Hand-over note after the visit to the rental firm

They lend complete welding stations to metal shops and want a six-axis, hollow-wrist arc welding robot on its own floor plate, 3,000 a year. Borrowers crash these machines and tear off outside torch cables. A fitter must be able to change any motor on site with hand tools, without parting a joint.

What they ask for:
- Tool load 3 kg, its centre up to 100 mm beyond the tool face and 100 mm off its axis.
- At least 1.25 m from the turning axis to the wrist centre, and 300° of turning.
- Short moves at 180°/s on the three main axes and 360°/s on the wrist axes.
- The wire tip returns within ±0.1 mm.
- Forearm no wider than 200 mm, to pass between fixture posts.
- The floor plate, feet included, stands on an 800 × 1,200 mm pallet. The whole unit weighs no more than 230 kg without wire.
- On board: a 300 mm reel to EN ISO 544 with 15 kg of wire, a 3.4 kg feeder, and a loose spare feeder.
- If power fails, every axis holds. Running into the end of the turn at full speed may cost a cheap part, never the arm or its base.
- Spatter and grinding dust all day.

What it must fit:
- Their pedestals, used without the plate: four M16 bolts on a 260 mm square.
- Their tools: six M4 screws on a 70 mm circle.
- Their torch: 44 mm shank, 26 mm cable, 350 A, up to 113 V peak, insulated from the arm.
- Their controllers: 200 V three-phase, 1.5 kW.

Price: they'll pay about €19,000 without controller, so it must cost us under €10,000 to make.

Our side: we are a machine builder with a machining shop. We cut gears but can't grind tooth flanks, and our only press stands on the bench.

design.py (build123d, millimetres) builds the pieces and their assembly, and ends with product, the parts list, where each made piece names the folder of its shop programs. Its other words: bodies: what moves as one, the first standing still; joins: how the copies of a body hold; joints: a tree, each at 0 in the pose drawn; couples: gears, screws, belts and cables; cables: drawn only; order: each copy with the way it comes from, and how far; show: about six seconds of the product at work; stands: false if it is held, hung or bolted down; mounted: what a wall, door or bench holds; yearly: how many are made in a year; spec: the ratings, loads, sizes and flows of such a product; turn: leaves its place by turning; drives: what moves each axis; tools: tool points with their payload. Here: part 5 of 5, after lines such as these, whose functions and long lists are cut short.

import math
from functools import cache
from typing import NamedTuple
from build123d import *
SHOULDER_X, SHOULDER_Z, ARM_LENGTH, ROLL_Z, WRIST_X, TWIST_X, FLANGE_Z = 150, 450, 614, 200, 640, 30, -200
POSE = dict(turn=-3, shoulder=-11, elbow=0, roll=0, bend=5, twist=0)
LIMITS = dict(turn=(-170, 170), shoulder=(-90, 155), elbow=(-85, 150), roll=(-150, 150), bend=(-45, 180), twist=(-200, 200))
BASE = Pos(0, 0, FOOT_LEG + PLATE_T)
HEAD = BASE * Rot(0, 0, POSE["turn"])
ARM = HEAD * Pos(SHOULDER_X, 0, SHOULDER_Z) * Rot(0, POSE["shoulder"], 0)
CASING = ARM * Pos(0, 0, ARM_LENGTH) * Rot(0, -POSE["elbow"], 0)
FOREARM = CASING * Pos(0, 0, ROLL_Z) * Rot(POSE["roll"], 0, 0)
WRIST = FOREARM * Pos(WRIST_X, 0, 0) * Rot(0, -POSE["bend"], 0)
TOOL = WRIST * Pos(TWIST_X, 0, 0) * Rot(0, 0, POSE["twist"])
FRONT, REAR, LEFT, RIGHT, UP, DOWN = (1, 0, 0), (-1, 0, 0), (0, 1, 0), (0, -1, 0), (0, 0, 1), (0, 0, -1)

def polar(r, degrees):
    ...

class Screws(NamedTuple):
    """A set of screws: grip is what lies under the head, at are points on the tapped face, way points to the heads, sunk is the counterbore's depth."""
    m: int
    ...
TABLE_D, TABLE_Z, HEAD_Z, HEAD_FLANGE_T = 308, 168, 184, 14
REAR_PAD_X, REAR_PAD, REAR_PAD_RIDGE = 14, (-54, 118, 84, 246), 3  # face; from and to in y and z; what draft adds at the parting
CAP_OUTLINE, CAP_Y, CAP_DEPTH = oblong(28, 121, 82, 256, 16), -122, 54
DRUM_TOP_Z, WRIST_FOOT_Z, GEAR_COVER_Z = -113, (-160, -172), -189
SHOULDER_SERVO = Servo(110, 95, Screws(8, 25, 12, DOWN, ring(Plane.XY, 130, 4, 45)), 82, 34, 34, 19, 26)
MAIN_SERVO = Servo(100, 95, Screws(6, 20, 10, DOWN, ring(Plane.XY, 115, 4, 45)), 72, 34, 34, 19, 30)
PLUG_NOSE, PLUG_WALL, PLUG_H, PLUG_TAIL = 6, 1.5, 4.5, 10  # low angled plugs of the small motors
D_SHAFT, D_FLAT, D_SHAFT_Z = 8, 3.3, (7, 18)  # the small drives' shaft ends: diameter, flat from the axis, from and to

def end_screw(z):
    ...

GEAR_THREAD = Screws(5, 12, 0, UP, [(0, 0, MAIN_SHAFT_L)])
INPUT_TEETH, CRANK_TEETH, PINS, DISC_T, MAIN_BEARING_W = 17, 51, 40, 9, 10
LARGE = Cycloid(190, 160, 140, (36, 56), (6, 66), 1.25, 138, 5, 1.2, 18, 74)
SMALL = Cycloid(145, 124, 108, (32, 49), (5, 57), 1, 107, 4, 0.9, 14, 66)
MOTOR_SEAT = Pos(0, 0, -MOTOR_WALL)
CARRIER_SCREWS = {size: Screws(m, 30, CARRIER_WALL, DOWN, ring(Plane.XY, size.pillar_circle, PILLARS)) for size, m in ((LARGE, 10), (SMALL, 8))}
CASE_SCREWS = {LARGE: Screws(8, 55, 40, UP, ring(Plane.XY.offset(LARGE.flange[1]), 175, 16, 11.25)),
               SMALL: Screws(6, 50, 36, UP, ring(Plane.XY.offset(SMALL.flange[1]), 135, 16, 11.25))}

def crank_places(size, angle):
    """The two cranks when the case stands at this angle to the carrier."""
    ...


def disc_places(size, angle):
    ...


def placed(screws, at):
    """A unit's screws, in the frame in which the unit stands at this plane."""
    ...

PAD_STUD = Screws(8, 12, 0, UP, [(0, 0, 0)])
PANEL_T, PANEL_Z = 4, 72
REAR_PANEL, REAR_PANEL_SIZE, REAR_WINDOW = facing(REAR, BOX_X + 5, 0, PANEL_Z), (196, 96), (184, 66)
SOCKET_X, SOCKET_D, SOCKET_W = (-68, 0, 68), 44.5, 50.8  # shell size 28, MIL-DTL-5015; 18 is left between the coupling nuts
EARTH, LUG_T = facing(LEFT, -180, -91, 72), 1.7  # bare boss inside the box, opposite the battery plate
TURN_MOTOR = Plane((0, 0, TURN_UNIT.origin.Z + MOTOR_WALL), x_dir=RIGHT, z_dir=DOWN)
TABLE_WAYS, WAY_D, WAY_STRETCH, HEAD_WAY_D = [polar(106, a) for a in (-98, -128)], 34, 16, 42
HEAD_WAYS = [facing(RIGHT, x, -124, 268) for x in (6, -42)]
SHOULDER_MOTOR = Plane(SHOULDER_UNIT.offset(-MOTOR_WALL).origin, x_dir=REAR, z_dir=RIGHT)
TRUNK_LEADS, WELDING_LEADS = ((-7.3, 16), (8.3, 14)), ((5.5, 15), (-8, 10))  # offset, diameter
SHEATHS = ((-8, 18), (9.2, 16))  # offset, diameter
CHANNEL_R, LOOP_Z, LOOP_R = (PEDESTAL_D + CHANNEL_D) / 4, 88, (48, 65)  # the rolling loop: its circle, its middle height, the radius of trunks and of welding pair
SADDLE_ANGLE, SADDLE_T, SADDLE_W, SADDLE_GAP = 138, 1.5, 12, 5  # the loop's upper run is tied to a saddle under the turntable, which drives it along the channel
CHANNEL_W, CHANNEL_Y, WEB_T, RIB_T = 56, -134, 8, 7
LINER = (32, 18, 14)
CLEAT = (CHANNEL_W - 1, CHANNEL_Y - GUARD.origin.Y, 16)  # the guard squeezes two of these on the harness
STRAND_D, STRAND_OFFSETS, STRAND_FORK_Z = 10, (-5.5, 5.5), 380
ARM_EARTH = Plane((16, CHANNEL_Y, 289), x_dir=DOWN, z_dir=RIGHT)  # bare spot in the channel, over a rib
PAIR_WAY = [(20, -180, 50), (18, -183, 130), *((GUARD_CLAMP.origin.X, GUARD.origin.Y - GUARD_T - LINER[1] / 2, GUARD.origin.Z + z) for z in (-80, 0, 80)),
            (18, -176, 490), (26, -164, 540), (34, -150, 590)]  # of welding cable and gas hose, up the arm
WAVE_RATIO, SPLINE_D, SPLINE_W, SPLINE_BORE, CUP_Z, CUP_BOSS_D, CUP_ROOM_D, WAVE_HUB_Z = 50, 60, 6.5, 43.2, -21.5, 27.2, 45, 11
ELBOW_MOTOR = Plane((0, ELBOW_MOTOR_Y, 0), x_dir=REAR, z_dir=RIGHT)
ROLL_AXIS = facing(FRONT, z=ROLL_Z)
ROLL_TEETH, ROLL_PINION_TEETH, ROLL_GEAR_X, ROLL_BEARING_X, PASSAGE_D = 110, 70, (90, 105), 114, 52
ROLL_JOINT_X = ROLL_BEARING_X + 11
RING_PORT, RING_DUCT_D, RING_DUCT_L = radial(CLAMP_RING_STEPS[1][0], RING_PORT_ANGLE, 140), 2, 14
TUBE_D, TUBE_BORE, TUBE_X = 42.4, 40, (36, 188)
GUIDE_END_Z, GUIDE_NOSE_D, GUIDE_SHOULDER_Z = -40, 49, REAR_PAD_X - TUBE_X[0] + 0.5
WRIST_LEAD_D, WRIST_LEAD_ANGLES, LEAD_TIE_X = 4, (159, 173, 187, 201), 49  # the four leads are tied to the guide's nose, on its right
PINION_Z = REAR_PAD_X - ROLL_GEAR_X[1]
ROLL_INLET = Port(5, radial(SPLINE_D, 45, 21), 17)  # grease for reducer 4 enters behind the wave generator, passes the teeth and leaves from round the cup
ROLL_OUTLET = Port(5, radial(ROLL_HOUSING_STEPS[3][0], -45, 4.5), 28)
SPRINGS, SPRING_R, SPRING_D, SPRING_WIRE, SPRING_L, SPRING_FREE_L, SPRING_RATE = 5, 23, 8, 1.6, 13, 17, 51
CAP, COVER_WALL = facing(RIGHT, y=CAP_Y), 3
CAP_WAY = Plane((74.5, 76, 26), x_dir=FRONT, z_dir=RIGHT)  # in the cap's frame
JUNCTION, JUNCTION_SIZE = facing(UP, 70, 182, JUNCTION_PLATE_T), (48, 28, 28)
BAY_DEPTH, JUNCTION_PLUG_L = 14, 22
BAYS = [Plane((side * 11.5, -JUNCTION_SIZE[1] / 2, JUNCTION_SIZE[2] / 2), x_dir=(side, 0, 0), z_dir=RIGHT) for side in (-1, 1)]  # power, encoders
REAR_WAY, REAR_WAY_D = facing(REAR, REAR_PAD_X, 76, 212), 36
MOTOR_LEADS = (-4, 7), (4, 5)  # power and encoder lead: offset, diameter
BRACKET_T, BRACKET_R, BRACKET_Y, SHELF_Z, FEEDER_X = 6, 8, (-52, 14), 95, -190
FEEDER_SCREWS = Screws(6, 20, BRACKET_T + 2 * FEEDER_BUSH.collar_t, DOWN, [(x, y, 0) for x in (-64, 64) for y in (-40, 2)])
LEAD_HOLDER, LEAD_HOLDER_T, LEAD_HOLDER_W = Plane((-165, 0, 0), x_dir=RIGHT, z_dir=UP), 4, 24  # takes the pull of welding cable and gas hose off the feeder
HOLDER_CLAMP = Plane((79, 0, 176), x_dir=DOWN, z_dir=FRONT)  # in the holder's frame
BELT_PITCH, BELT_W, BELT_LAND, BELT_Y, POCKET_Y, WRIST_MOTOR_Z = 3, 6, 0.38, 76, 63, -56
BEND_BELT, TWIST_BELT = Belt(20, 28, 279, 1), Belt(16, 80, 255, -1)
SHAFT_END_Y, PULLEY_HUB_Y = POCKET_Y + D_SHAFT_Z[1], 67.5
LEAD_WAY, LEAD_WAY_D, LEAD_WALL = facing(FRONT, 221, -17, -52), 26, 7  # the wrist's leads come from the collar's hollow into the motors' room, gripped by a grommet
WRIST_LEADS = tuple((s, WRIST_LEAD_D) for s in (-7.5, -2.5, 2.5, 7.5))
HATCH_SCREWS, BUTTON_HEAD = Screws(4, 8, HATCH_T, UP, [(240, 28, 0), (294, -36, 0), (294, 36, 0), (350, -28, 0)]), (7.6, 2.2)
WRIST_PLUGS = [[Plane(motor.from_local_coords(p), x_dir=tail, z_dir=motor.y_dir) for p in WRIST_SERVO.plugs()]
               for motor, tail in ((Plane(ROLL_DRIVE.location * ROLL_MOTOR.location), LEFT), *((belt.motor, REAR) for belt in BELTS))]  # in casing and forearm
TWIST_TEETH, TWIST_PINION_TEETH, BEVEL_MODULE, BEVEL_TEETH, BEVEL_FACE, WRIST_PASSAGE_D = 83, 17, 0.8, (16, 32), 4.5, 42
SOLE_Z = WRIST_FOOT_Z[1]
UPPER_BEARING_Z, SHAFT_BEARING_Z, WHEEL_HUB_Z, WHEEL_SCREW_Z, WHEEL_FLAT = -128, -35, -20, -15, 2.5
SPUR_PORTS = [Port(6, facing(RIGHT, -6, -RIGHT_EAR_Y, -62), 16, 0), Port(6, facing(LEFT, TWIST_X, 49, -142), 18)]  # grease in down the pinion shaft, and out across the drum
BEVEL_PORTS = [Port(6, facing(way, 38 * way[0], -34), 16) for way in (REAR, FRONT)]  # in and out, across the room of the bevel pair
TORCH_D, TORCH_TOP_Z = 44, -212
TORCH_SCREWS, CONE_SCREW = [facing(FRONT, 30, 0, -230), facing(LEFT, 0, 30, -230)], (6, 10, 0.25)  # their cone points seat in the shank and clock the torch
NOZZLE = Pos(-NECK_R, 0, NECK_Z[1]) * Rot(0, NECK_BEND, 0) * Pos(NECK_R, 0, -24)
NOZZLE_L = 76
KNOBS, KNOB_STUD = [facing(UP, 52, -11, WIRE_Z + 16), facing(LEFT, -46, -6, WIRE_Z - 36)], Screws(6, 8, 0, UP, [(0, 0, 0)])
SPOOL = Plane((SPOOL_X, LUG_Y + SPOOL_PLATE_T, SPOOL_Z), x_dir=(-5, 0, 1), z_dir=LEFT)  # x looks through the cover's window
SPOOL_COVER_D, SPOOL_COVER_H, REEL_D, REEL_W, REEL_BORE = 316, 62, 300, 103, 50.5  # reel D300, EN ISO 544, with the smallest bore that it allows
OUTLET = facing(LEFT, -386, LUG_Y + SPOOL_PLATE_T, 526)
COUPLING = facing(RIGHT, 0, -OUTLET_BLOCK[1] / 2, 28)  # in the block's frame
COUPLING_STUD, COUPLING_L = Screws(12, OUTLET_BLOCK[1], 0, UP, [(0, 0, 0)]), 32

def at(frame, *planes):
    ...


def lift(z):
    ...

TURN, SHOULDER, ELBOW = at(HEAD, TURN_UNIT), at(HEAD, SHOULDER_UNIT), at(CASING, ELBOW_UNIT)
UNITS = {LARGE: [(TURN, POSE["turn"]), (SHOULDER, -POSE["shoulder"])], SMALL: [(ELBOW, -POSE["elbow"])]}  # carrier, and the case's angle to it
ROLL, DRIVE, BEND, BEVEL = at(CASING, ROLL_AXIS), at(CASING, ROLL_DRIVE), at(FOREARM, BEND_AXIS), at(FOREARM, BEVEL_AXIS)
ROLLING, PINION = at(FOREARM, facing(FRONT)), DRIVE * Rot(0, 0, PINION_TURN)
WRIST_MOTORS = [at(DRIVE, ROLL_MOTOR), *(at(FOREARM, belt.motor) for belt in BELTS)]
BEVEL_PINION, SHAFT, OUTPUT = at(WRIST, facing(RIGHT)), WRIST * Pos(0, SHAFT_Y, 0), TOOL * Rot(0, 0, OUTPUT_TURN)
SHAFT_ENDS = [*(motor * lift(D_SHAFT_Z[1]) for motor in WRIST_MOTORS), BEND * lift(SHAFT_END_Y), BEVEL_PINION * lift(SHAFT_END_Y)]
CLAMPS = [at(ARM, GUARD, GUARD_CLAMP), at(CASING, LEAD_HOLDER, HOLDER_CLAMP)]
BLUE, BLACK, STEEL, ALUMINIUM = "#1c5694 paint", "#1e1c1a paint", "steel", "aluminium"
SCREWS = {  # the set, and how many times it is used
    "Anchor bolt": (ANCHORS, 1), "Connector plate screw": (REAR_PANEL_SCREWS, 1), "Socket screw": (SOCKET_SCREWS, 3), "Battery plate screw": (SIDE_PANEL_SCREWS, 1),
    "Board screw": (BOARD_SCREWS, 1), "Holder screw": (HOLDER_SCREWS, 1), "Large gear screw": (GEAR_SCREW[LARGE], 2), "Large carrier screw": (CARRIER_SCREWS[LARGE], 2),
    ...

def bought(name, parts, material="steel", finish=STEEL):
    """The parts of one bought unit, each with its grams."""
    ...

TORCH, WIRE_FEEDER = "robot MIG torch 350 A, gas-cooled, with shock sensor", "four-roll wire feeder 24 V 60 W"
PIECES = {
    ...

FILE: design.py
    **bought(WIRE_FEEDER, {"Feeder frame": 2700}, ALUMINIUM, "chrome"), **bought(WIRE_FEEDER, {"Feeder rolls": 600}, finish="#9a8660 paint"),
    **bought(WIRE_FEEDER, {"Feeder front knob": 30, "Feeder rear knob": 30}, "plastic", "black plastic"),
    **bought("plastic reel D300 with 15 kg of welding wire", {"Wire reel": 15700}, finish="copper"), **bought("wire conduit coupling with M12 stud", {"Wire outlet": 60}, "brass", "brass"),
    "Anchor washer": {"bought": "ISO7089 M16"}, "Anchor nut": {"bought": "ISO4032 M16"}, "Turntable dowel": {"bought": "ISO2338 8x16"}, "Cover dowel": {"bought": "ISO2338 4x10"},
    "Wheel set screw": {"bought": "ISO4026 M3x4"}, "Flush grease plug": {"bought": "ISO4026 M6x6"},
    "Small grease plug": {"bought": "ISO4026 M5x5"}, "Drain plug": {"bought": "ISO4026 M8x8"}, "Base dowel": {"bought": "ISO2338 12x24"}, "Hatch screw": {"bought": "ISO7380 M4x8"},
    **bought("diamond locating pin 12 x 24, shank 8 m6, hardened and ground", {"Base diamond dowel": 10}),
    **bought("diamond locating pin 8 x 16, shank m6, hardened and ground", {"Turntable diamond dowel": 4.6}),
    **bought("diamond locating pin 4 x 10, shank m6, hardened and ground", {"Cover diamond dowel": 0.7}),
    **bought("diamond locating pin 3 x 6, shank m6, hardened and ground", {"Flange dowel": 0.2}),
    **bought("cone point set screw ISO 4027 M6 x 10", {"Torch set screw": 1.4}), **bought("ceramic dowel pin 4 h6 x 14", {"Tool pin": 1}, "zirconia ceramic", "white plastic")}
for name in ("Anchor bolt", "Anchor washer", "Large case screw", "Small case screw", "Cover screw", "Guard screw", "Grease plug", "Clamp ring screw"):
    PIECES[name]["finish"] = "#16406e paint"  # painted with the robot
PIECES["Turn reducer case"] = dict(PIECES["Large reducer case"])  # the same reducer, ordered with plain holes in its flange
for kind, size in (("Large", LARGE), ("Small", SMALL)):
    PIECES[f"{kind} reducer case"]["threads"] = CASE_SCREWS[size].threads(size.flange[1] - size.flange[0])
    PIECES[f"{kind} reducer carrier"]["threads"] = CARRIER_SCREWS[size].threads()
for name, screws in (("Main motor rotor", GEAR_THREAD), ("Shoulder motor rotor", GEAR_THREAD), ("Wrist motor rotor", end_screw(D_SHAFT_Z[1])),
                     ("Bevel pinion", end_screw(SHAFT_END_Y)), ("Feeder frame", FEEDER_SCREWS)):
    PIECES[name]["threads"] = screws.threads()
PIECES["Bevel wheel"]["threads"] = Screws(3, 4, 0, RIGHT, [(0, -6.5, WHEEL_SCREW_Z)]).threads(3.5)
PIECES["Feeder frame"]["threads"] += [thread for knob in KNOBS for thread in placed(KNOB_STUD, knob).threads(KNOB_STUD.length)]
for name, stud in (("Stop pad", PAD_STUD), ("Long stop pad", PAD_STUD), ("Feeder front knob", KNOB_STUD), ("Feeder rear knob", KNOB_STUD), ("Wire outlet", COUPLING_STUD),
                   ("Torch set screw", Screws(CONE_SCREW[0], 7.5, 0, UP, [(0, 0, 0)]))):
    PIECES[name]["threads"] = [thread | {"male": True} for thread in stud.threads(stud.length)]
for name in ("Bend belt", "Twist belt", "Cable tie", "Harness tie", "Lead tie", "Scissor circlip", "Feeder strap"):
    PIECES[name]["flexible"] = True
PIECES["Wire reel"]["prop"] = True


# ---------------------------------------------------------------- what moves with what
def one(*names):
    return [f"{name}-1" for name in names]


def some(name, *numbers):
    return [f"{name}-{k}" for k in numbers]


def screws(name, *uses):
    """The copies of a screw: all, or those of the uses named."""
    count = len(SCREWS[name][0].at)
    return [f"{name}-{(use - 1) * count + k + 1}" for use in uses or range(1, SCREWS[name][1] + 1) for k in range(count)]


def motor(kind, n):
    return [f"{kind} motor {part}-{n}" for part in ("stator", "brake", "encoder")]


def outer(kind, *numbers):
    return some(f"{kind} bearing outer ring", *(numbers or (1,)))


def inner(kind, *numbers):
    return some(f"{kind} bearing inner ring", *(numbers or (1,)))


def dowels(kind):
    return one(f"{kind} dowel", f"{kind} diamond dowel")


def shaft_end(n):
    return [f"End washer-{n}", f"End screw-{n}"]


def wrist_plugs(*numbers):
    return some("Wrist power plug", *numbers) + some("Wrist signal plug", *numbers)


def feeder(n):
    return [f"Feeder {part}-{n}" for part in ("frame", "rolls", "front knob", "rear knob")]


def point(frame, p=(0, 0, 0)):
    return [round(v, 4) for v in (frame * Pos(p)).position]

def heading(frame, way=UP):
    return [round(v, 7) for v in ((frame * Pos(way)).position - frame.position).normalized()]


def hinge(name, on, frame, way=UP, moves=None):
    travel = {"range": [limit - POSE[name] for limit in LIMITS[name]]} if name in LIMITS else {}
    return {"name": name, "type": "hinge", "on": on, "moves": moves or name, "at": point(frame), "axis": heading(frame, way), **travel}


TORCH_PARTS = one("Torch body", "Torch nut", "Torch neck", "Torch nozzle")
JUNCTION_PARTS, SCISSOR_SPRINGS = one("Junction socket", "Junction plug", "Junction signal plug"), some("Scissor spring", *range(1, SPRINGS + 1))
HATCH_SCREW_COPIES, CLEAT_COPIES = some("Hatch screw", *range(1, len(HATCH_SCREWS.at) + 1)), one("Trunk cleat", "Strand cleat")
BODIES = {
    "base": one("Floor plate", "Base"),
    "head": [*one("Turntable", "Turning head", "Stop dog", "Dog screw", "Spool bracket", "Spool spindle", "Spindle bolt", "Spool cover screw", "Spool washer", "Wire outlet"),
             *some("Large reducer carrier", 1, 2), *some("Input seal", 1, 2), *dowels("Turntable"), *some("Spool cover", 1, 2), "Grease plug-2", "Stop pad-1",
             *some("Large carrier foil", 1, 2), *some("Carrier O-ring", 1, 2), *one("Trunk grommet", "Welding grommet"), *some("Head grommet", 1, 2),
             *motor("Main", 1), *motor("Shoulder", 1), *screws("Large carrier screw"), *screws("Main motor screw", 1), *screws("Shoulder motor screw"),
             *screws("Turntable screw"), *screws("Spool bracket screw"), *screws("Outlet screw"), *screws("Saddle screw"),
             *one("Outlet block", "Dog buffer", "Harness saddle", "Harness tie")],
    "reel": ["Wire reel-1"],
    "lower arm": [*one("Lower arm", "Cable guard", "Small reducer case"), "Large reducer case-1", *some("Large reducer bearing", 3, 4), *some("Small reducer bearing", 1, 2),
                  *one("Cable clamp", "Clamp liner"), *some("Grease plug", 3, 4, 5, 6), *screws("Large case screw"), *screws("Small case screw"), *screws("Guard screw"),
                  *screws("Cable clamp screw", 1), "Large case O-ring-2", "Small case O-ring-1", "Earth terminal-2", "Earth screw-2", *CLEAT_COPIES, *some("Cable tie", 1, 2),
                  "Lead cover-1", *some("Lead spacer", 1, 2, 3, 4), *screws("Lead cover screw")],
    "casing": [*one("Elbow casing", "Side cap", "Small reducer carrier", "Clamp ring", "Roll seal", "Cable guide", "Roll housing", "Motor adapter", "Circular spline",
                    "Feeder bracket", "Bracket gusset", "Rear grommet", "Cap grommet", "Small carrier foil", "Roll outer shim"), "Carrier O-ring-3", *some("Feeder bush", *range(1, 9)),
               *screws("Guide screw"), "Input seal-3", "Long stop pad-1", *some("Grease plug", 7, 9), *motor("Main", 2), *motor("Wrist", 1), *outer("Roll"),
               *outer("Pinion", 1, 2), *feeder(1), *screws("Small carrier screw"), *screws("Main motor screw", 2), *screws("Side cap screw"), *screws("Clamp ring screw"),
               *screws("Roll housing screw"), *screws("Adapter screw"), *screws("Roll motor screw"), *screws("Bracket screw"), *screws("Feeder screw"),
               *one("Rear seal", "Lead tie", "Flush grease plug", "Junction plate", "Lead holder"), *JUNCTION_PARTS, *screws("Junction plate screw"), *screws("Junction screw"),
               *wrist_plugs(1), "Cable clamp-2", "Clamp liner-2", *screws("Cable clamp screw", 2), *some("Small grease plug", 1, 2), "Drain plug-1"],
    "forearm": [*one("Forearm", "Left cover", "Right cover", "Roll shaft", "Bend housing", "Bend cap", "Trunnion", "Bend belt", "Twist belt"), "Circular spline-2",
                *some("Motor plate", 1, 2), *motor("Wrist", 2), *motor("Wrist", 3), *inner("Roll"), *inner("Support"), *inner("Thin", 1), *outer("Small", 1), *outer("Bevel", 1, 2),
                *screws("Roll shaft screw"), *screws("Cover screw"), *screws("Motor plate screw"), *screws("Wrist motor screw"), *screws("Bend housing screw"),
                *screws("Bend cap screw"), *screws("Trunnion screw"), *one("Roll inner shim", "Trunnion shim", "Seal sleeve"), *wrist_plugs(2, 3),
                *one("Forearm grommet", "Conduit tube", "Hatch"), *HATCH_SCREW_COPIES, "Small grease plug-3"],
    "wrist": [*one("Wrist body", "Gear cover", "Upper seal", "Lower seal"), "Flexspline-2", *dowels("Cover"), *outer("Pilot"), *outer("Support"), *outer("Thin", 1, 2),
              *outer("Flange"), *outer("Small", 2), *outer("Shaft"), *screws("Flexspline screw", 2), *screws("Gear cover screw"), "Flexspline foil-2",
              *some("Flush grease plug", 2, 3, 4, 5), "Small grease plug-4", "Grease plug-8"],
    "tool": [*one("Hollow output", "Tool flange", "Insulator", "Torch mount"), *TORCH_PARTS, *some("Torch set screw", 1, 2), *inner("Thin", 2), *inner("Flange"),
             *screws("Flange screw"), *screws("Mount screw"), *some("Mount bush", *range(1, 7)), *one("Output shim", "Flange dowel", "Tool pin")],
    "roll pinion": [*one("Roll output shaft", "Roll pinion", "Pinion key", "Pinion washer", "Pinion screw", "Pinion shim", "Flexspline", "Flexspline foil"), *inner("Pinion", 1, 2),
                    *screws("Flexspline screw", 1), *one("Scissor gear", "Scissor circlip"), *SCISSOR_SPRINGS],
    "roll rotor": ["Wrist motor rotor-1", "Wave generator-1", *shaft_end(1)],
    "bend input": ["Bend input shaft-1", "Wave generator-2", "Bend pulley-1", *inner("Pilot"), *inner("Small", 1), *shaft_end(4)],
    "bend rotor": ["Wrist motor rotor-2", "Bend drive pulley-1", *shaft_end(2)],
    "twist shaft": [*one("Pinion shaft", "Bevel wheel", "Wheel set screw"), *inner("Small", 2), *inner("Shaft"), *some("Small shim", 2, 3)],
    "twist input": ["Bevel pinion-1", "Twist pulley-1", "Small shim-1", "Bevel spacer-1", *inner("Bevel", 1, 2), *shaft_end(5)],
    "twist rotor": ["Wrist motor rotor-3", "Twist drive pulley-1", *shaft_end(3)]}
JOINTS = [
    hinge("turn", "base", TURN, DOWN, "head"), hinge("shoulder", "head", SHOULDER, DOWN, "lower arm"), hinge("elbow", "lower arm", ELBOW, UP, "casing"),
    hinge("roll", "casing", ROLL * lift(ROLL_JOINT_X), UP, "forearm"), hinge("bend", "forearm", WRIST, RIGHT, "wrist"), hinge("twist", "wrist", TOOL * lift(SOLE_Z), UP, "tool"),
    hinge("roll pinion", "casing", DRIVE * lift(PINION_Z), DOWN), hinge("roll rotor", "casing", WRIST_MOTORS[0]),
    hinge("bend input", "forearm", BEND * lift(POCKET_Y)), hinge("bend rotor", "forearm", WRIST_MOTORS[1]), hinge("reel", "head", at(HEAD, SPOOL) * lift(SPOOL_COVER_H)),
    # The twist input runs in the forearm's trunnion; it is counted from the wrist, on the same axis, since bending turns it too
    hinge("twist shaft", "wrist", SHAFT * lift(SHAFT_BEARING_Z)), hinge("twist input", "wrist", BEVEL * lift(POCKET_Y)), hinge("twist rotor", "forearm", WRIST_MOTORS[2])]
COUPLES = [
    {"follows": "roll pinion", "drive": "roll", "ratio": -ROLL_TEETH / ROLL_PINION_TEETH, "between": one("Roll pinion", "Roll shaft")},
    {"follows": "roll rotor", "drive": "roll pinion", "ratio": -WAVE_RATIO, "between": one("Wave generator", "Flexspline"), "unit": True},
    {"follows": "bend input", "drive": "bend", "ratio": WAVE_RATIO, "between": ["Wave generator-2", "Flexspline-2"], "unit": True},
    {"follows": "bend rotor", "drive": "bend input", "between": one("Bend drive pulley", "Bend pulley"), "belt": "Bend belt-1"},
    {"follows": "twist shaft", "drive": "twist", "ratio": -TWIST_TEETH / TWIST_PINION_TEETH, "between": one("Pinion shaft", "Hollow output")},
    {"follows": "twist input", "drive": "twist shaft", "ratio": BEVEL_TEETH[1] / BEVEL_TEETH[0], "between": one("Bevel pinion", "Bevel wheel")},
    {"follows": "twist rotor", "drive": "twist input", "between": one("Twist drive pulley", "Twist pulley"), "belt": "Twist belt-1"}]
REDUCER_CASES = one("Turn reducer case", "Large reducer case", "Small reducer case")
MAIN_AXES = [("turn", "head", "Large", LARGE, 1, 1, "Main motor rotor-1"), ("shoulder", "head", "Large", LARGE, 2, -1, "Shoulder motor rotor-1"),
             ("elbow", "casing", "Small", SMALL, 1, -1, "Main motor rotor-2")]
for number, (axis, carrier, kind, size, n, sense, rotor) in enumerate(MAIN_AXES, 1):
    unit, angle = UNITS[size][n - 1]
    for k, (crank_at, disc_at) in enumerate(zip(crank_places(size, angle), disc_places(size, angle)), 1):
        crank, disc = f"{kind} reducer crank-{2 * n - 2 + k}", f"{kind} reducer disc-{2 * n - 2 + k}"
        BODIES |= {f"{axis} crank {k}": [crank], f"{axis} disc {k}": [disc]}
        JOINTS += [hinge(f"{axis} crank {k}", carrier, unit * crank_at * lift(size.discs[0])), hinge(f"{axis} disc {k}", f"{axis} crank {k}", unit * Pos(crank_at.position) * disc_at)]
        COUPLES += [{"follows": f"{axis} disc {k}", "drive": axis, "ratio": -sense * PINS, "between": [disc, REDUCER_CASES[number - 1]], "unit": True},
                    {"follows": f"{axis} crank {k}", "drive": f"{axis} disc {k}", "ratio": -1, "between": [crank, disc], "unit": True}]
    BODIES[f"{axis} rotor"] = [rotor, f"{kind} input gear-{n}", f"{kind} gear screw-{n}", f"Gear screw seal-{number}"]
    JOINTS.append(hinge(f"{axis} rotor", carrier, unit * MOTOR_SEAT))
    COUPLES.append({"follows": f"{axis} rotor", "drive": f"{axis} crank 2", "ratio": -CRANK_TEETH / INPUT_TEETH, "between": [f"{kind} input gear-{n}", crank]})

PRESSED = {
    "Turntable-1": ["Input seal-1", *dowels("Turntable")], "Turning head-1": ["Input seal-2"], "Elbow casing-1": ["Input seal-3", "Rear seal-1"],
    "Clamp ring-1": ["Roll seal-1"], "Roll shaft-1": inner("Roll"), "Roll housing-1": outer("Pinion", 1, 2), "Roll output shaft-1": [*inner("Pinion", 1, 2), "Roll pinion-1"],
    "Bend housing-1": inner("Thin", 1), "Bend cap-1": outer("Small", 1), "Flexspline-2": outer("Pilot"),
    "Trunnion-1": outer("Bevel", 1, 2), "Bevel pinion-1": inner("Bevel", 1, 2), "Pinion shaft-1": [*inner("Small", 2), *inner("Shaft")],
    "Wrist body-1": ["Upper seal-1", *outer("Support"), *outer("Shaft"), *dowels("Cover")],
    "Feeder frame-1": ["Feeder rolls-1"], "Feeder frame-2": ["Feeder rolls-2"],
    "Gear cover-1": ["Lower seal-1", *outer("Flange"), *outer("Small", 2)], "Hollow output-1": [*inner("Thin", 2), *inner("Flange"), "Flange dowel-1"],
    "Forearm-1": ["Seal sleeve-1"], "Stop dog-1": ["Dog buffer-1"], "Floor plate-1": dowels("Base")}
RETAINED = {"Wrist body-1": outer("Thin", 1, 2), "Trunnion-1": inner("Support"), "Bend input shaft-1": inner("Pilot")}  # anaerobic retaining compound, medium strength
LATCHED = [[plug, f"Wrist motor {part}-{n}", "snap"] for n in (1, 2, 3) for part, plug in zip(("brake", "encoder"), wrist_plugs(n))]
CHANNEL_LINERS = one("Floor liner", "Inner liner", "Outer liner")
BASE_GROMMETS = one("Base welding grommet", "Base power grommet", "Base signal grommet")
GROMMETS = {"Turntable-1": one("Trunk grommet", "Welding grommet"), "Turning head-1": some("Head grommet", 1, 2), "Side cap-1": ["Cap grommet-1"],
            "Elbow casing-1": ["Rear grommet-1"], "Forearm-1": ["Forearm grommet-1"], "Harness plate-1": BASE_GROMMETS}


# ---------------------------------------------------------------- order of assembly
def put(copies, frame=None, way=UP, travel=70):
    step = {"put": [copies] if isinstance(copies, str) else copies}
    return step | {"from": heading(frame, way), "travel": travel} if frame else step


def group(name, *steps):
    return {"group": name, "steps": list(steps)}


def bearing(kind, n=1):
    return outer(kind, n) + inner(kind, n)


def reducer(axis, kind, n, unit):
    parts = [REDUCER_CASES[axis - 1], f"{kind} reducer carrier-{n}", *(f"{kind} reducer {part}-{k}" for part in ("bearing", "crank", "disc") for k in (2 * n - 1, 2 * n))]
    return group(f"reducer {axis}", put(parts), put(f"{kind} case O-ring-{n}", unit), put([f"Carrier O-ring-{axis}", f"{kind} carrier foil-{n}"], unit, DOWN))


def servo(kind, n):
    return [*motor(kind, n), f"{kind} motor rotor-{n}"]


def geared_motor(axis, parts, kind, n, unit):
    return group(f"motor {axis}", put(parts), put(f"{kind} input gear-{n}", unit), put(f"Gear screw seal-{axis}", unit), put(f"{kind} gear screw-{n}", unit, UP, 90))


def end_fixing(n):
    return [put(copy, SHAFT_ENDS[n - 1], UP, 30) for copy in shaft_end(n)]


def cable_clamp(n):
    return [put(copies, CLAMPS[n - 1]) for copies in (f"Clamp liner-{n}", f"Cable clamp-{n}", screws("Cable clamp screw", n))]


def belt_motor(name, n, pulley):
    place = WRIST_MOTORS[n]
    return group(name, put(f"Motor plate-{n}"), put(servo("Wrist", n + 1), place, DOWN), put(screws("Wrist motor screw", n), place, DOWN, 120), put(pulley, place), *end_fixing(n + 1))


ORDER = [
    put("Floor plate-1"), put(some("Plate foot", 1, 2), BASE, DOWN),
    reducer(1, "Large", 1, TURN), reducer(2, "Large", 2, SHOULDER), reducer(3, "Small", 1, ELBOW),
    group("base", put("Base-1"), *(put(liner, BASE, UP, 170) for liner in CHANNEL_LINERS), put("@reducer 1", BASE, UP, 120), put(screws("Turn case screw"), BASE, UP, 90),
          put("Grease plug-1", BASE, REAR, 170), put("Earth terminal-1", BASE, LEFT, 230), put("Earth screw-1", BASE, LEFT, 230)),
    put(dowels("Base"), BASE), put("@base", BASE), put(some("Anchor washer", 1, 2, 3, 4), BASE, UP, 180), put(screws("Anchor bolt"), BASE, UP, 220),
    put(some("Anchor washer", 5, 6, 7, 8), BASE, DOWN, 35), put(some("Anchor nut", 1, 2, 3, 4), BASE, DOWN, 35),
    group("sockets", put("Connector plate-1"), put(one("Welding socket", "Power socket", "Encoder socket"), BASE, REAR), put(screws("Socket screw"), BASE, REAR),
          put(some("Harness spacer", 1, 2), BASE, FRONT), put("Harness plate-1", BASE, FRONT), put([*screws("Harness plate screw"), *BASE_GROMMETS], BASE, FRONT)),
    put("@sockets", BASE, REAR), put(screws("Connector plate screw"), BASE, REAR),
    group("head", put("Turntable-1"), put(["Input seal-1", *dowels("Turntable"), "Grease plug-2"], HEAD), put("Turning head-1", HEAD),
          put(one("Trunk grommet", "Welding grommet"), HEAD, DOWN), put(some("Head grommet", 1, 2), HEAD, RIGHT),
          put(screws("Turntable screw"), HEAD, DOWN), put("Stop dog-1", HEAD, DOWN, 100), put("Dog screw-1", HEAD), put("Dog buffer-1", HEAD, DOWN), put("Stop pad-1", HEAD, UP, 240),
          put("Harness saddle-1", HEAD, DOWN), put(screws("Saddle screw"), HEAD, DOWN), {"put": ["Harness tie-1"], "in_place": "tied"}),
    put("@head", HEAD), put(screws("Large carrier screw", 1), HEAD, UP, 430),
    geared_motor(1, servo("Main", 1), "Large", 1, TURN), put("@motor 1", HEAD, UP, 500), put(screws("Main motor screw", 1), HEAD, UP, 400),
    put("@reducer 2", HEAD, RIGHT, 200), put("Input seal-2", HEAD, LEFT, 220), put(screws("Large carrier screw", 2), HEAD, LEFT, 220),
    geared_motor(2, servo("Shoulder", 1), "Large", 2, SHOULDER), put("@motor 2", HEAD, LEFT, 300), put(screws("Shoulder motor screw"), HEAD, LEFT, 200),
    put("Lower arm-1", ARM, RIGHT, 150), put([*screws("Large case screw"), *some("Grease plug", 3, 4, 5, 6)], ARM, RIGHT, 160),
    geared_motor(3, servo("Main", 2), "Small", 1, ELBOW),
    group("roll shaft", put("Roll shaft-1"), put("Roll inner shim-1", ROLL), put(bearing("Roll"), ROLL)),
    group("casing", put("Elbow casing-1"), put("@reducer 3", CASING, RIGHT, 120), put("Input seal-3", CASING, LEFT, 170),
          put(screws("Small carrier screw"), CASING, LEFT, 180), put("@motor 3", CASING, LEFT, 240), put(screws("Main motor screw", 2), CASING, LEFT, 170),
          put("Rear seal-1", ROLL), put("@roll shaft", ROLL), put("Roll outer shim-1", ROLL), put("Clamp ring-1", ROLL), put(screws("Clamp ring screw"), ROLL), put("Roll seal-1", ROLL),
          put("Long stop pad-1", CASING, DOWN, 190), put("Grease plug-7", CASING, LEFT), put("Grease plug-9", at(ROLL, RING_PORT)), put("Flush grease plug-1", CASING)),
    put("@casing", CASING, LEFT, 120), put(screws("Small case screw"), ARM, RIGHT, 130),
    group("gear cover", put("Gear cover-1"), put(bearing("Flange"), WRIST), put(bearing("Small", 2), WRIST)),
    group("hollow output", put("Hollow output-1"), put("Flange dowel-1", WRIST, DOWN), put("Output shim-1", WRIST), put(bearing("Thin", 2), WRIST)),
    group("pinion shaft", put("Pinion shaft-1"), put("Small shim-2", WRIST), put(bearing("Shaft"), WRIST)),
    group("wrist", put("Wrist body-1"), put(dowels("Cover"), WRIST, DOWN), put("Upper seal-1", WRIST, DOWN), put("Bevel wheel-1", WRIST, RIGHT),
          put("@pinion shaft", WRIST, DOWN, 180), put("Small grease plug-4", WRIST),
          *(put(f"Flush grease plug-{k}", at(WRIST, port.mouth)) for k, port in enumerate(SPUR_PORTS + BEVEL_PORTS, 2)),
          put(["Wheel set screw-1", "Grease plug-8"], WRIST, RIGHT), put("@hollow output", WRIST, DOWN), put("Small shim-3", WRIST, DOWN),
          put("@gear cover", WRIST, DOWN), put(screws("Gear cover screw"), WRIST, DOWN), put("Lower seal-1", WRIST, DOWN), put("Tool flange-1", WRIST, DOWN),
          put(screws("Flange screw"), WRIST, DOWN), put(bearing("Support"), WRIST, RIGHT)),
    group("bend housing", put("Bend housing-1"), put(bearing("Thin", 1), BEND, DOWN)),
    group("trunnion", put("Trunnion-1"), put(bearing("Bevel", 1), BEVEL, DOWN), put("Bevel spacer-1", BEVEL), put(bearing("Bevel", 2), BEVEL),
          put(one("Small shim", "Trunnion shim"), BEVEL, DOWN), put("Bevel pinion-1", BEVEL, DOWN)),
    group("bend flexspline", put("Flexspline-2"), put(bearing("Pilot"), BEND, DOWN)), group("bend input", put("Bend input shaft-1"), put("Wave generator-2", BEND)),
    group("bend cap", put("Bend cap-1"), put(bearing("Small", 1), BEND, DOWN)),
    belt_motor("motor 5", 1, "Bend drive pulley-1"), belt_motor("motor 6", 2, "Twist drive pulley-1"),
    group("forearm", put("Forearm-1"), put("Seal sleeve-1", FOREARM, REAR),
          {"put": ["Forearm grommet-1"], "path": [[length * v for v in heading(FOREARM, way)] for length, way in ((35, FRONT), (90, RIGHT))]},
          put("@wrist", FOREARM, FRONT, 130), put("@bend housing", BEND), put(screws("Bend housing screw"), BEND),
          put("@trunnion", BEVEL), put(screws("Trunnion screw"), BEVEL),
          put("Flexspline foil-2", BEND), put("@bend flexspline", BEND), put(screws("Flexspline screw", 2), BEND), put("Circular spline-2", BEND),
          put("@bend input", BEND), put("@bend cap", BEND), put(screws("Bend cap screw"), BEND), put("Small grease plug-3", BEND),
          put("Bend pulley-1", BEND), *end_fixing(4), put("Twist pulley-1", BEVEL),
          *end_fixing(5), put("@motor 5", BEND, UP, 140), put(screws("Motor plate screw", 1), BEND), put("@motor 6", BEVEL, UP, 140), put(screws("Motor plate screw", 2), BEVEL),
          {"put": one("Bend belt", "Twist belt"), "in_place": "wound"},  # endless belts, laid over the pulleys while the motor plates are slack
          put(wrist_plugs(2, 3), FOREARM, UP, 100),
          put("Left cover-1", BEND), put(screws("Cover screw", 1), BEND), put("Right cover-1", BEVEL), put(screws("Cover screw", 2), BEVEL)),
    put("@forearm", ROLL), put(screws("Roll shaft screw"), ROLL, DOWN, 230), put("Conduit tube-1", ROLL, DOWN, 230), put("Cable guide-1", ROLL, DOWN, 130),
    put(screws("Guide screw"), ROLL, DOWN, 130), {"put": ["Lead tie-1"], "in_place": "tied"}, put("Hatch-1", FOREARM, UP, 100), put(HATCH_SCREW_COPIES, FOREARM, UP, 100),
    group("motor 4", put("Motor adapter-1"), put(servo("Wrist", 1), DRIVE), put(screws("Roll motor screw"), DRIVE, UP, 130), put("Wave generator-1", DRIVE, DOWN), *end_fixing(1)),
    group("scissor gear", put("Roll pinion-1"), put(SCISSOR_SPRINGS, DRIVE), put("Scissor gear-1", DRIVE), put("Scissor circlip-1", DRIVE)),
    group("roll drive", put("Roll housing-1"), put(bearing("Pinion", 2), DRIVE), put("Roll output shaft-1", DRIVE, UP, 120), put(bearing("Pinion", 1), DRIVE, DOWN),
          put("Pinion shim-1", DRIVE, DOWN), put("Pinion key-1", PINION, FRONT), put("@scissor gear", DRIVE, DOWN), put("Pinion washer-1", DRIVE, DOWN),
          put("Pinion screw-1", DRIVE, DOWN), put("Flexspline foil-1", DRIVE), put("Flexspline-1", DRIVE), put(screws("Flexspline screw", 1), DRIVE),
          put("Circular spline-1", DRIVE), put("@motor 4", DRIVE), put(screws("Adapter screw"), DRIVE, UP, 140),
          put("Small grease plug-1", at(DRIVE, ROLL_INLET.mouth)), put("Small grease plug-2", at(DRIVE, ROLL_OUTLET.mouth))),
    put("@roll drive", DRIVE, UP, 200), put(screws("Roll housing screw"), DRIVE, UP, 150), put("Drain plug-1", CASING, FRONT, 30), put(wrist_plugs(1), CASING, UP, 150),
    group("junction", put("Junction plate-1"), put(JUNCTION_PARTS, CASING, RIGHT), put(screws("Junction screw"), CASING, RIGHT)),
    put("@junction", CASING, RIGHT), put(screws("Junction plate screw"), CASING, RIGHT),
    group("side cap", put("Side cap-1"), put("Cap grommet-1", CASING, DOWN)),
    put("Rear grommet-1", CASING, REAR, 150), put("@side cap", CASING, RIGHT), put(screws("Side cap screw"), CASING, RIGHT),
    put(["Earth terminal-2", *CLEAT_COPIES], ARM, RIGHT), put("Earth screw-2", ARM, RIGHT), put("Cable guard-1", ARM, RIGHT), put(screws("Guard screw"), ARM, RIGHT),
    *cable_clamp(1), {"put": some("Cable tie", 1, 2), "in_place": "tied"},
    put(some("Lead spacer", 1, 2, 3, 4), ARM, RIGHT), put("Lead cover-1", ARM, RIGHT), put(screws("Lead cover screw"), ARM, RIGHT),
    group("battery", put("Battery plate-1"), put([*some("Board spacer", 1, 2), "Battery-1"], BASE, RIGHT), put(one("Battery board", "Battery holder"), BASE, RIGHT),
          put([*screws("Board screw"), *screws("Holder screw")], BASE, RIGHT)),
    put("@battery", BASE, LEFT, 100), put(screws("Battery plate screw"), BASE, LEFT),
    group("feeder", put("Feeder bracket-1"), put("Bracket gusset-1", CASING), put("Lead holder-1", CASING, DOWN)),
    put("@feeder", CASING, REAR, 150), put(screws("Bracket screw"), CASING, REAR, 350),
    put(some("Feeder bush", 1, 2, 3, 4), CASING), put(feeder(1), CASING, UP, 220), put(some("Feeder bush", 5, 6, 7, 8), CASING, DOWN), put(screws("Feeder screw"), CASING, DOWN),
    *cable_clamp(2), group("wire outlet", put("Outlet block-1"), put("Wire outlet-1", HEAD)),
    put("Spool bracket-1", HEAD, LEFT), put(screws("Spool bracket screw"), HEAD, LEFT), put("@wire outlet", HEAD, LEFT), put(screws("Outlet screw"), HEAD, RIGHT),
    put("Spool cover-1", HEAD, LEFT), put("Spool spindle-1", HEAD, LEFT), put("Spindle bolt-1", HEAD, RIGHT), put("Wire reel-1", HEAD, LEFT, 130),
    put("Spool cover-2", HEAD, LEFT), put("Spool washer-1", HEAD, LEFT), put("Spool cover screw-1", HEAD, LEFT),
    group("torch mount", put("Torch mount-1"), put("Tool pin-1", TOOL), put("Insulator-1", TOOL), put(some("Mount bush", *range(1, 7)), TOOL, DOWN)),
    put("@torch mount", TOOL, DOWN), put(screws("Mount screw"), TOOL, DOWN),
    put(TORCH_PARTS, TOOL, DOWN), *(put(f"Torch set screw-{k}", at(OUTPUT, plane)) for k, plane in enumerate(TORCH_SCREWS, 1)), put(feeder(2), BASE),
    {"put": ["Feeder strap-1"], "in_place": "tied"}]

# ---------------------------------------------------------------- cables
FRAMES = {"base": BASE, "head": HEAD, "lower arm": ARM, "casing": CASING, "forearm": FOREARM, "wrist": WRIST, "tool": TOOL}
PALE, EARTH_GREEN = "#b8a48c rubber", "#8ca020 rubber"


def on(body, *points):
    return [(body, Vector(point(FRAMES[body], p))) for p in points]


def cable(d, *runs, finish="black rubber"):
    stops = [stop for run in runs for stop in run]
    legs = [(b - a).normalized() for (_, a), (_, b) in zip(stops, stops[1:])]
    ways = [legs[0], *((a + b).normalized() for a, b in zip(legs, legs[1:])), legs[-1]]
    return {"d": d, "finish": finish, "through": [[body, [round(v, 1) for v in p], [round(v, 3) for v in way]] for (body, p), way in zip(stops, ways)]}


def into_plug(body, plane, servo, k, straight=16):
    x, y, z = servo.plugs()[k]
    return on(body, *(tuple(plane.from_local_coords((x, y + gap, z))) for gap in (straight, 0)))


def into_angled_plug(body, plug):
    return on(body, *(tuple(plug.from_local_coords((PLUG_TAIL + gap, 0, PLUG_H))) for gap in (4, 0)))


def at_junction(k, *gaps, out=0):
    """Points in line with the power (0) or encoder (1) plug under the side cap, so far out from its socket's mouth."""
    return on("casing", *(tuple(at(Location(), CAP, JUNCTION.offset(out), BAYS[k].offset(gap)).position) for gap in gaps))


def base_loop(k, s, y):
    """From the harness plate at y, in a loop that rolls round the pedestal at half the turn's speed, by the saddle to way k of the turntable."""
    r, (x0, y0) = CHANNEL_R + s, TABLE_WAYS[k]
    angle, low, high = math.degrees(math.atan2(y0, x0)) % 360, LOOP_Z - LOOP_R[k], LOOP_Z + LOOP_R[k]
    loop = [(LOOP_ANGLE + math.degrees(u / r), LOOP_Z + v) for u, v in (polar(LOOP_R[k], a) for a in range(270, 89, -30))]
    entry = 159 - y / 4
    run = [*((entry + (LOOP_ANGLE - entry) * j / 7, low + rise) for j, rise in enumerate((10, 1.5, 0.5, 0.5, 0.5, 0.5, 0.5))), *loop, *((a, high) for a in (62, 84, 106))]
    carried = [(SADDLE_ANGLE - 8, high), (SADDLE_ANGLE + 8, high), (168, high - 10), (188, high - 26), ((angle + 166) / 2, high - 34), (angle - 18, 120)]
    below = Vector(polar(CHANNEL_R - 2, angle - 6)) + Vector(polar(1.15 * s, angle / 2 + 180))
    return (on("base", *((SOCKET_BACK_X + x, y, PANEL_Z) for x in (14, 28)), *((*polar(r, a), z) for a, z in run))
            + on("head", *((*polar(r, a), z) for a, z in carried), (below.X, below.Y, 136), *((x0 + s, y0, z) for z in (TABLE_Z - 3, HEAD_Z))))


def base_to_head(k, s, y):
    """From the socket at y, through the loop, and out by way k of the head."""
    out = HEAD_WAYS[k].origin
    return (on("base", (SOCKET_BACK_X, y, PANEL_Z)) + base_loop(k, s, y)
            + on("head", in_head(k, s), (out.X + s - 3, -82, out.Z - 13), (out.X + s, -100, out.Z - 1), (out.X + s, -119, out.Z)))


def in_head(k, s):
    return (TABLE_WAYS[k][0] + HEAD_WAYS[k].origin.X) / 2 + s, 12 * k - 84, 226


def in_outlet(z):
    return tuple(OUTLET.from_local_coords(COUPLING.offset(z).origin))


def trunk(k):
    """Power (0) and encoder (1) cable, each a sleeve of loose cores, side by side from the base to under the lower arm's guard."""
    s, d = TRUNK_LEADS[k]
    return cable(d, base_to_head(0, SHEATHS[k][0], SOCKET_X[1 + k]), on("head", (34 + s / 2, -152 + s, 282), (112 + s / 2, -152 + s, 328 - s / 2)),
                 on("lower arm", (4 + s, -140, -25), (s, -141, 60), *((s, TRUNK_Y, z) for z in (190, 235, STRAND_FORK_Z))))


def strand(k, out):
    """Half the cores of trunk k, in a sleeve of their own: from the trunk's end over the elbow to its plug under the side cap."""
    s, _ = TRUNK_LEADS[k]
    loop = [(s, TRUNK_Y, 434), (s, TRUNK_Y, 460), (s - 22, -182, 540), (s - 10, -180, 618 - s)]
    return cable(STRAND_D, on("lower arm", (s, TRUNK_Y, STRAND_FORK_Z), *((x, y - out, z) for x, y, z in loop)),
                 on("casing", *((CAP_WAY.origin.X + s, CAP_Y - CAP_WAY.origin.Z - out, z) for z in (72, 92))), at_junction(k, JUNCTION_PLUG_L + 8, JUNCTION_PLUG_L, out=out))


def welding_lead(s):
    """Welding cable, and gas hose with the feeder's cores in its sheath, clamped outside the lower arm's guard and beside the feeder."""
    return (base_to_head(1, s, SOCKET_X[0] + s) + on("head", (-28 + s, -155, 262), (20 + s / 2, -182 + s, 282), (90 + s, -178, 375))
            + on("lower arm", *((x + s, y, z) for x, y, z in PAIR_WAY))
            + on("casing", (s, -134, 36 + s), (-70, -128, 26 + s), (-180, -120, 14 + s), (-285, -110, 34 + s), (-338 + s, -104, 96), (-270, -98, 152 - s),
                 *(tuple(LEAD_HOLDER.from_local_coords(HOLDER_CLAMP.from_local_coords((s, y, LINER[1] / 2)))) for y in (-20, 0, 15)), (-105 + s, -52, 194), (-102 + s, -12.5, ROLL_Z)))


def through_roll(n):
    """Lead n of the wrist, a torsion cable in a PTFE sleeve: from its tie, between conduit tube and roll shaft, to its grommet. The bow is the slack for the roll."""
    a, tied, free, y = WRIST_LEAD_ANGLES[n], (GUIDE_NOSE_D + WRIST_LEAD_D) / 2, (TUBE_D + PASSAGE_D) / 4, LEAD_WAY.origin.Y + WRIST_LEADS[n][0]
    fixed = [(LEAD_TIE_X - 10, tied + 30), (LEAD_TIE_X - 14, tied + 12), (LEAD_TIE_X - 2, tied), (LEAD_TIE_X + 5, tied), (70, free)]
    bow = [(80, 9), (87, 22), (93, 36), (100, 52), (108, 67), (119, 76), (130, 67), (138, 54), (146, 38), (154, 24)]  # x, degrees
    return (on("casing", *(tuple(ROLL_AXIS.from_local_coords((*polar(r, a), x))) for x, r in fixed))
            + on("forearm", *((x, *polar(free, a + turn)) for x, turn in bow), (163, *polar(free + 1, a + 18)), (175, *polar(36, a + 28)), (190, y - 4, -41 - 3 * n),
                 *((LEAD_WAY.origin.X + x, y, LEAD_WAY.origin.Z) for x in (-LEAD_WALL - 2, 3))))


def to_wrist_motor(plug):
    """From the grommet up to the plug; the leads of motor 6 pass over motor 5."""
    (x, y, _), first = plug.origin, BEND_BELT.motor.origin.X
    over = 5 + y / 3
    way = [(first - 26, (y + LEAD_WAY.origin.Y) / 2 - 2, -40)] if x < first + 1 else [(first - 25, over - 14, -43), (first - 8, over, -32.5), (first + 24, (over + y) / 2, -32.5), (x - 27, y, -32)]
    return on("forearm", *way) + into_angled_plug("forearm", plug)


def motor_leads(k):
    """The branches of the power (0) or encoder (1) cable."""
    s, d = MOTOR_LEADS[k]
    split, junction = on("head", in_head(0, TRUNK_LEADS[k][0])), at_junction(k, -JUNCTION_SIZE[1], -JUNCTION_SIZE[1] - 10) + on("casing", (66 + 2 * s, -114, 230))
    out = junction + on("casing", (58 + s, -48, 234), (58 + s, 10, 236), (56 + s, 56, 223), *((x, REAR_WAY.origin.Y + s, REAR_WAY.origin.Z) for x in (32, 22, 8, -15)))
    return [
        cable(d, split, on("head", (-48, -68, 250), *((x, y, z + 34 * k) for x, y, z in ((-92, -35, 272), (-134, -38, 278), (-158, -20, 284), (-134, 0, 289)))),
              into_plug("head", TURN_MOTOR, MAIN_SERVO, k)),
        cable(d, split, on("head", (-20, -64, 290), (-56, -52, 350), (-56, 10, 385 + s), (-20, 100, 372 + s), (70, 150 + 30 * k, 325), (128, 154 + 34 * k, 322)),
              into_plug("head", SHOULDER_MOTOR, SHOULDER_SERVO, k, 20)),
        cable(d, out, on("casing", (-45, 120 + s, 160), (-30, 158 + s, 50), (-4, 160 + s, -50), (0, 122 + 26 * k, -108)), into_plug("casing", ELBOW_MOTOR, MAIN_SERVO, k)),
        cable(WRIST_LEAD_D, out, on("casing", (-42 - 10 * k, 100 + 10 * k, 202), (-68 - 24 * k, 106 + 4 * k, 174)), into_angled_plug("casing", WRIST_PLUGS[0][k])),
        *(cable(WRIST_LEAD_D, junction, through_roll((1 - k, 2 + k)[n]), to_wrist_motor(plugs[k])) for n, plugs in enumerate(WRIST_PLUGS[1:]))]


def battery_leads(s, finish):
    """One pole, from the pack to the board and from the board to the encoder socket."""
    return [cable(1.6, on("base", *((-184 - s, y, z) for y, z in ((92, 82), (82, 90), (83, 100), (93, 102)))), finish=finish),
            cable(1.6, on("base", (s - 160, 93, 98), (s - 158, 72, 100), (-178, 60 - s, 106), (-204, 66 - s, 101), (SOCKET_BACK_X, SOCKET_X[2] - s, 88)), finish=finish)]


TRUNK_Y = CHANNEL_Y - CLEAT[1] / 2
SOCKET_BACK_X, LOOP_ANGLE = REAR_PANEL.origin.X + 12, 40  # the loop rolls from -44 to 127 degrees

# Rails, all but the encoder back-up from the controller's cabinet, whose two-channel stop circuit cuts the amplifiers and drops the brakes:
#   200 V three-phase from six servo amplifiers, rated 4.4, 9.3, 4.4, 1, 1 and 1 A, limited to 13.1, 20.7, 7.8, 2.85, 2.1 and 0.85 A, which give
#     686, 1026, 408, 52, 34 and 12 N m at the joints, within what each gearing bears: power socket, power cable, a branch to each motor's power plug,
#     those of motors 3 to 6 by way of the junction under the side cap
#   24 V 3 A from the brake relays: the same cable and plugs
#   protective earth: power socket, a lead to the base's earth screw, and cores of the power cable to the lower arm's earth screw and to each motor's frame
#   5 V 1.2 A and serial data for six encoders: encoder socket, encoder cable, a branch to each encoder plug
#   3.6 V 1 mA encoder back-up: battery, battery board, encoder socket
#   welding current 350 A, gas, 24 V 3 A for the feeder, and the shock sensor's input: welding socket, pale pair, feeder, torch cable
CABLES = [
    trunk(0), trunk(1), *motor_leads(0), *motor_leads(1),
    *(cable(d, base_loop(0, s, y), finish="#70747a plastic") for (s, d), y in zip(SHEATHS, SOCKET_X[1:])),  # the coil springs round the trunks
    *(cable(d, welding_lead(s), finish=PALE) for s, d in WELDING_LEADS),
    cable(3.6, on("base", *(tuple(EARTH.from_local_coords((x, 0, 2.8))) for x in (14, 26)), (-146, -62, 90), (-180, -22, 102), (-204, -10, 101), (SOCKET_BACK_X, -8, 86)), finish=EARTH_GREEN),
    cable(3.6, on("lower arm", *(tuple(ARM_EARTH.from_local_coords((x, 0, 2.8))) for x in (14, 26)), (7, CHANNEL_Y - 6, 250), (TRUNK_LEADS[0][0], TRUNK_Y, 235)), finish=EARTH_GREEN),
    *(strand(k, out) for k in (0, 1) for out in STRAND_OFFSETS), *battery_leads(0, "red rubber"), *battery_leads(2, "black rubber"),
    cable(26, on("casing", (FEEDER_X + 104, 3.5, ROLL_Z), (REAR_PAD_X, 1, ROLL_Z), (100, 2, ROLL_Z + 2)),
          on("forearm", (190, 2, 2), (280, 0, 5), (367, 0, 37), (435, 0, 68), (510, 0, 84), (580, 0, 66), (628, 0, 26)),
          on("wrist", (14, 0, -55), (TWIST_X, 0, DRUM_TOP_Z - 10)), on("tool", (0, 0, SOLE_Z), (0, 0, TORCH_TOP_Z)), finish="#26241c rubber"),
    cable(10, on("head", in_outlet(COUPLING_L), (-394, 244, 615), (-440, 240, 685), (-520, 238, 735), (-645, 236, 748), (-830, 210, 715),
                 (-965, 155, 695), (-1015, 70, 715), (-995, 36, 770), (-925, 45, 855)),
          on("casing", (-830, 65, 60), (-590, 30, 145), (-400, 8, ROLL_Z - 6), (FEEDER_X - 82, 3.5, ROLL_Z))),  # wire conduit, long enough for the shoulder's whole range
    cable(1.2, on("head", (-337, 268, 394), (-372, 251, 460), in_outlet(-COUPLING_STUD.length), in_outlet(COUPLING_L)), finish="copper"),  # welding wire
    *(cable(11, on("tool", *((*polar(r, turn + a), z) for r, a, z in ((29, 0, -245), (35, 10, -262), (37, 30, -278), (32, 55, -290)))), finish="#d8c8a0 plastic")
      for turn in (-10, -120))]  # leads of the shock sensor

product = {
    "name": "Six-axis hollow-wrist arc welding robot",
    "yearly": 3000,
    "pieces": PIECES,
    "bodies": BODIES,
    "joins": [*([copy, seat, "press"] for seat, copies in (*PRESSED.items(), *GROMMETS.items()) for copy in copies),
              *LATCHED, *([liner, "Base-1", "glue"] for liner in CHANNEL_LINERS), ["Harness tie-1", "Harness saddle-1", "tie"], ["Lead tie-1", "Cable guide-1", "tie"],
              *([race, seat, "glue"] for seat, races in RETAINED.items() for race in races),
              *([foot, "Floor plate-1", "weld"] for foot in some("Plate foot", 1, 2)),
              *([copy, "Feeder bracket-1", "weld"] for copy in one("Bracket gusset", "Lead holder")), ["Feeder frame-2", "Floor plate-1", "rests"],
              ["Feeder strap-1", "Feeder frame-2", "tie"]],  # its loop also runs under the plate, through two holes
    "joints": JOINTS,
    "couples": COUPLES,
    "drives": [  # the lower of what the gearing bears and of motor torque x ratio x efficiency (0.8 cycloidal, 0.72 strain wave, 0.9 belt and gears)
        # The speeds are top speeds, for short moves: 4400, 4000, 4400, 5370, 4780 and 4960 rpm at the motors, which give their rated torque for good up to 3000.
        {"joint": "turn", "by": one("Main motor stator", "Main motor rotor"), "rated": 230, "peak": 690, "speed": 220, "brake": True},
        {"joint": "shoulder", "by": one("Shoulder motor stator", "Shoulder motor rotor"), "rated": 412, "peak": 1029, "speed": 200, "brake": True},
        {"joint": "elbow", "by": ["Main motor stator-2", "Main motor rotor-2"], "rated": 167, "peak": 412, "speed": 220, "brake": True},
        {"joint": "roll", "by": one("Wrist motor stator", "Wrist motor rotor"), "rated": 18, "peak": 52, "speed": 410, "brake": True},
        {"joint": "bend", "by": ["Wrist motor stator-2", "Wrist motor rotor-2"], "rated": 16, "peak": 34, "speed": 410, "brake": True},
        {"joint": "twist", "by": ["Wrist motor stator-3", "Wrist motor rotor-3"], "rated": 6, "peak": 12, "speed": 610, "brake": True, "with": "bend"}],
    "tools": [{"on": "Tool flange-1", "at": point(TOOL, (0, 0, FLANGE_Z)), "payload_kg": 3}],
    "cables": CABLES,
    "order": ORDER,
    "show": [
        {"move": {"turn": -35, "shoulder": 38, "elbow": -8, "roll": 35, "bend": 30, "twist": -110}, "seconds": 1.5},
        {"move": {"turn": 3, "shoulder": 26, "elbow": -24, "roll": 0, "bend": 36, "twist": 0}, "seconds": 1.2, "steady": True},
        {"move": {"turn": 41, "shoulder": 38, "elbow": -8, "roll": -35, "bend": 30, "twist": 110}, "seconds": 1.2, "steady": True},
        {"move": {"turn": 30, "shoulder": 5, "elbow": 15, "roll": -60, "bend": 85, "twist": 40}, "seconds": 1.1},
        {"move": {"turn": 0, "shoulder": 0, "elbow": 0, "roll": 0, "bend": 0, "twist": 0}, "seconds": 1.2}],
    "stands": False,
    "mounted": some("Plate foot", 1, 2),  # anchored to the floor in service
    "spec": {"grams": 206000, "volts": 200, "watts": 1500, "mates": [["Base-1", "holes 260"], ["Tool flange-1", "PCD 70"]],
             "flows": [{"of": "argon", "bar": 0.2, "in": point(TOOL, (0, 0, TORCH_TOP_Z - 4)), "out": point(TOOL * NOZZLE, (5.6, 0, 6 - NOZZLE_L)), "bore": 2}]}}
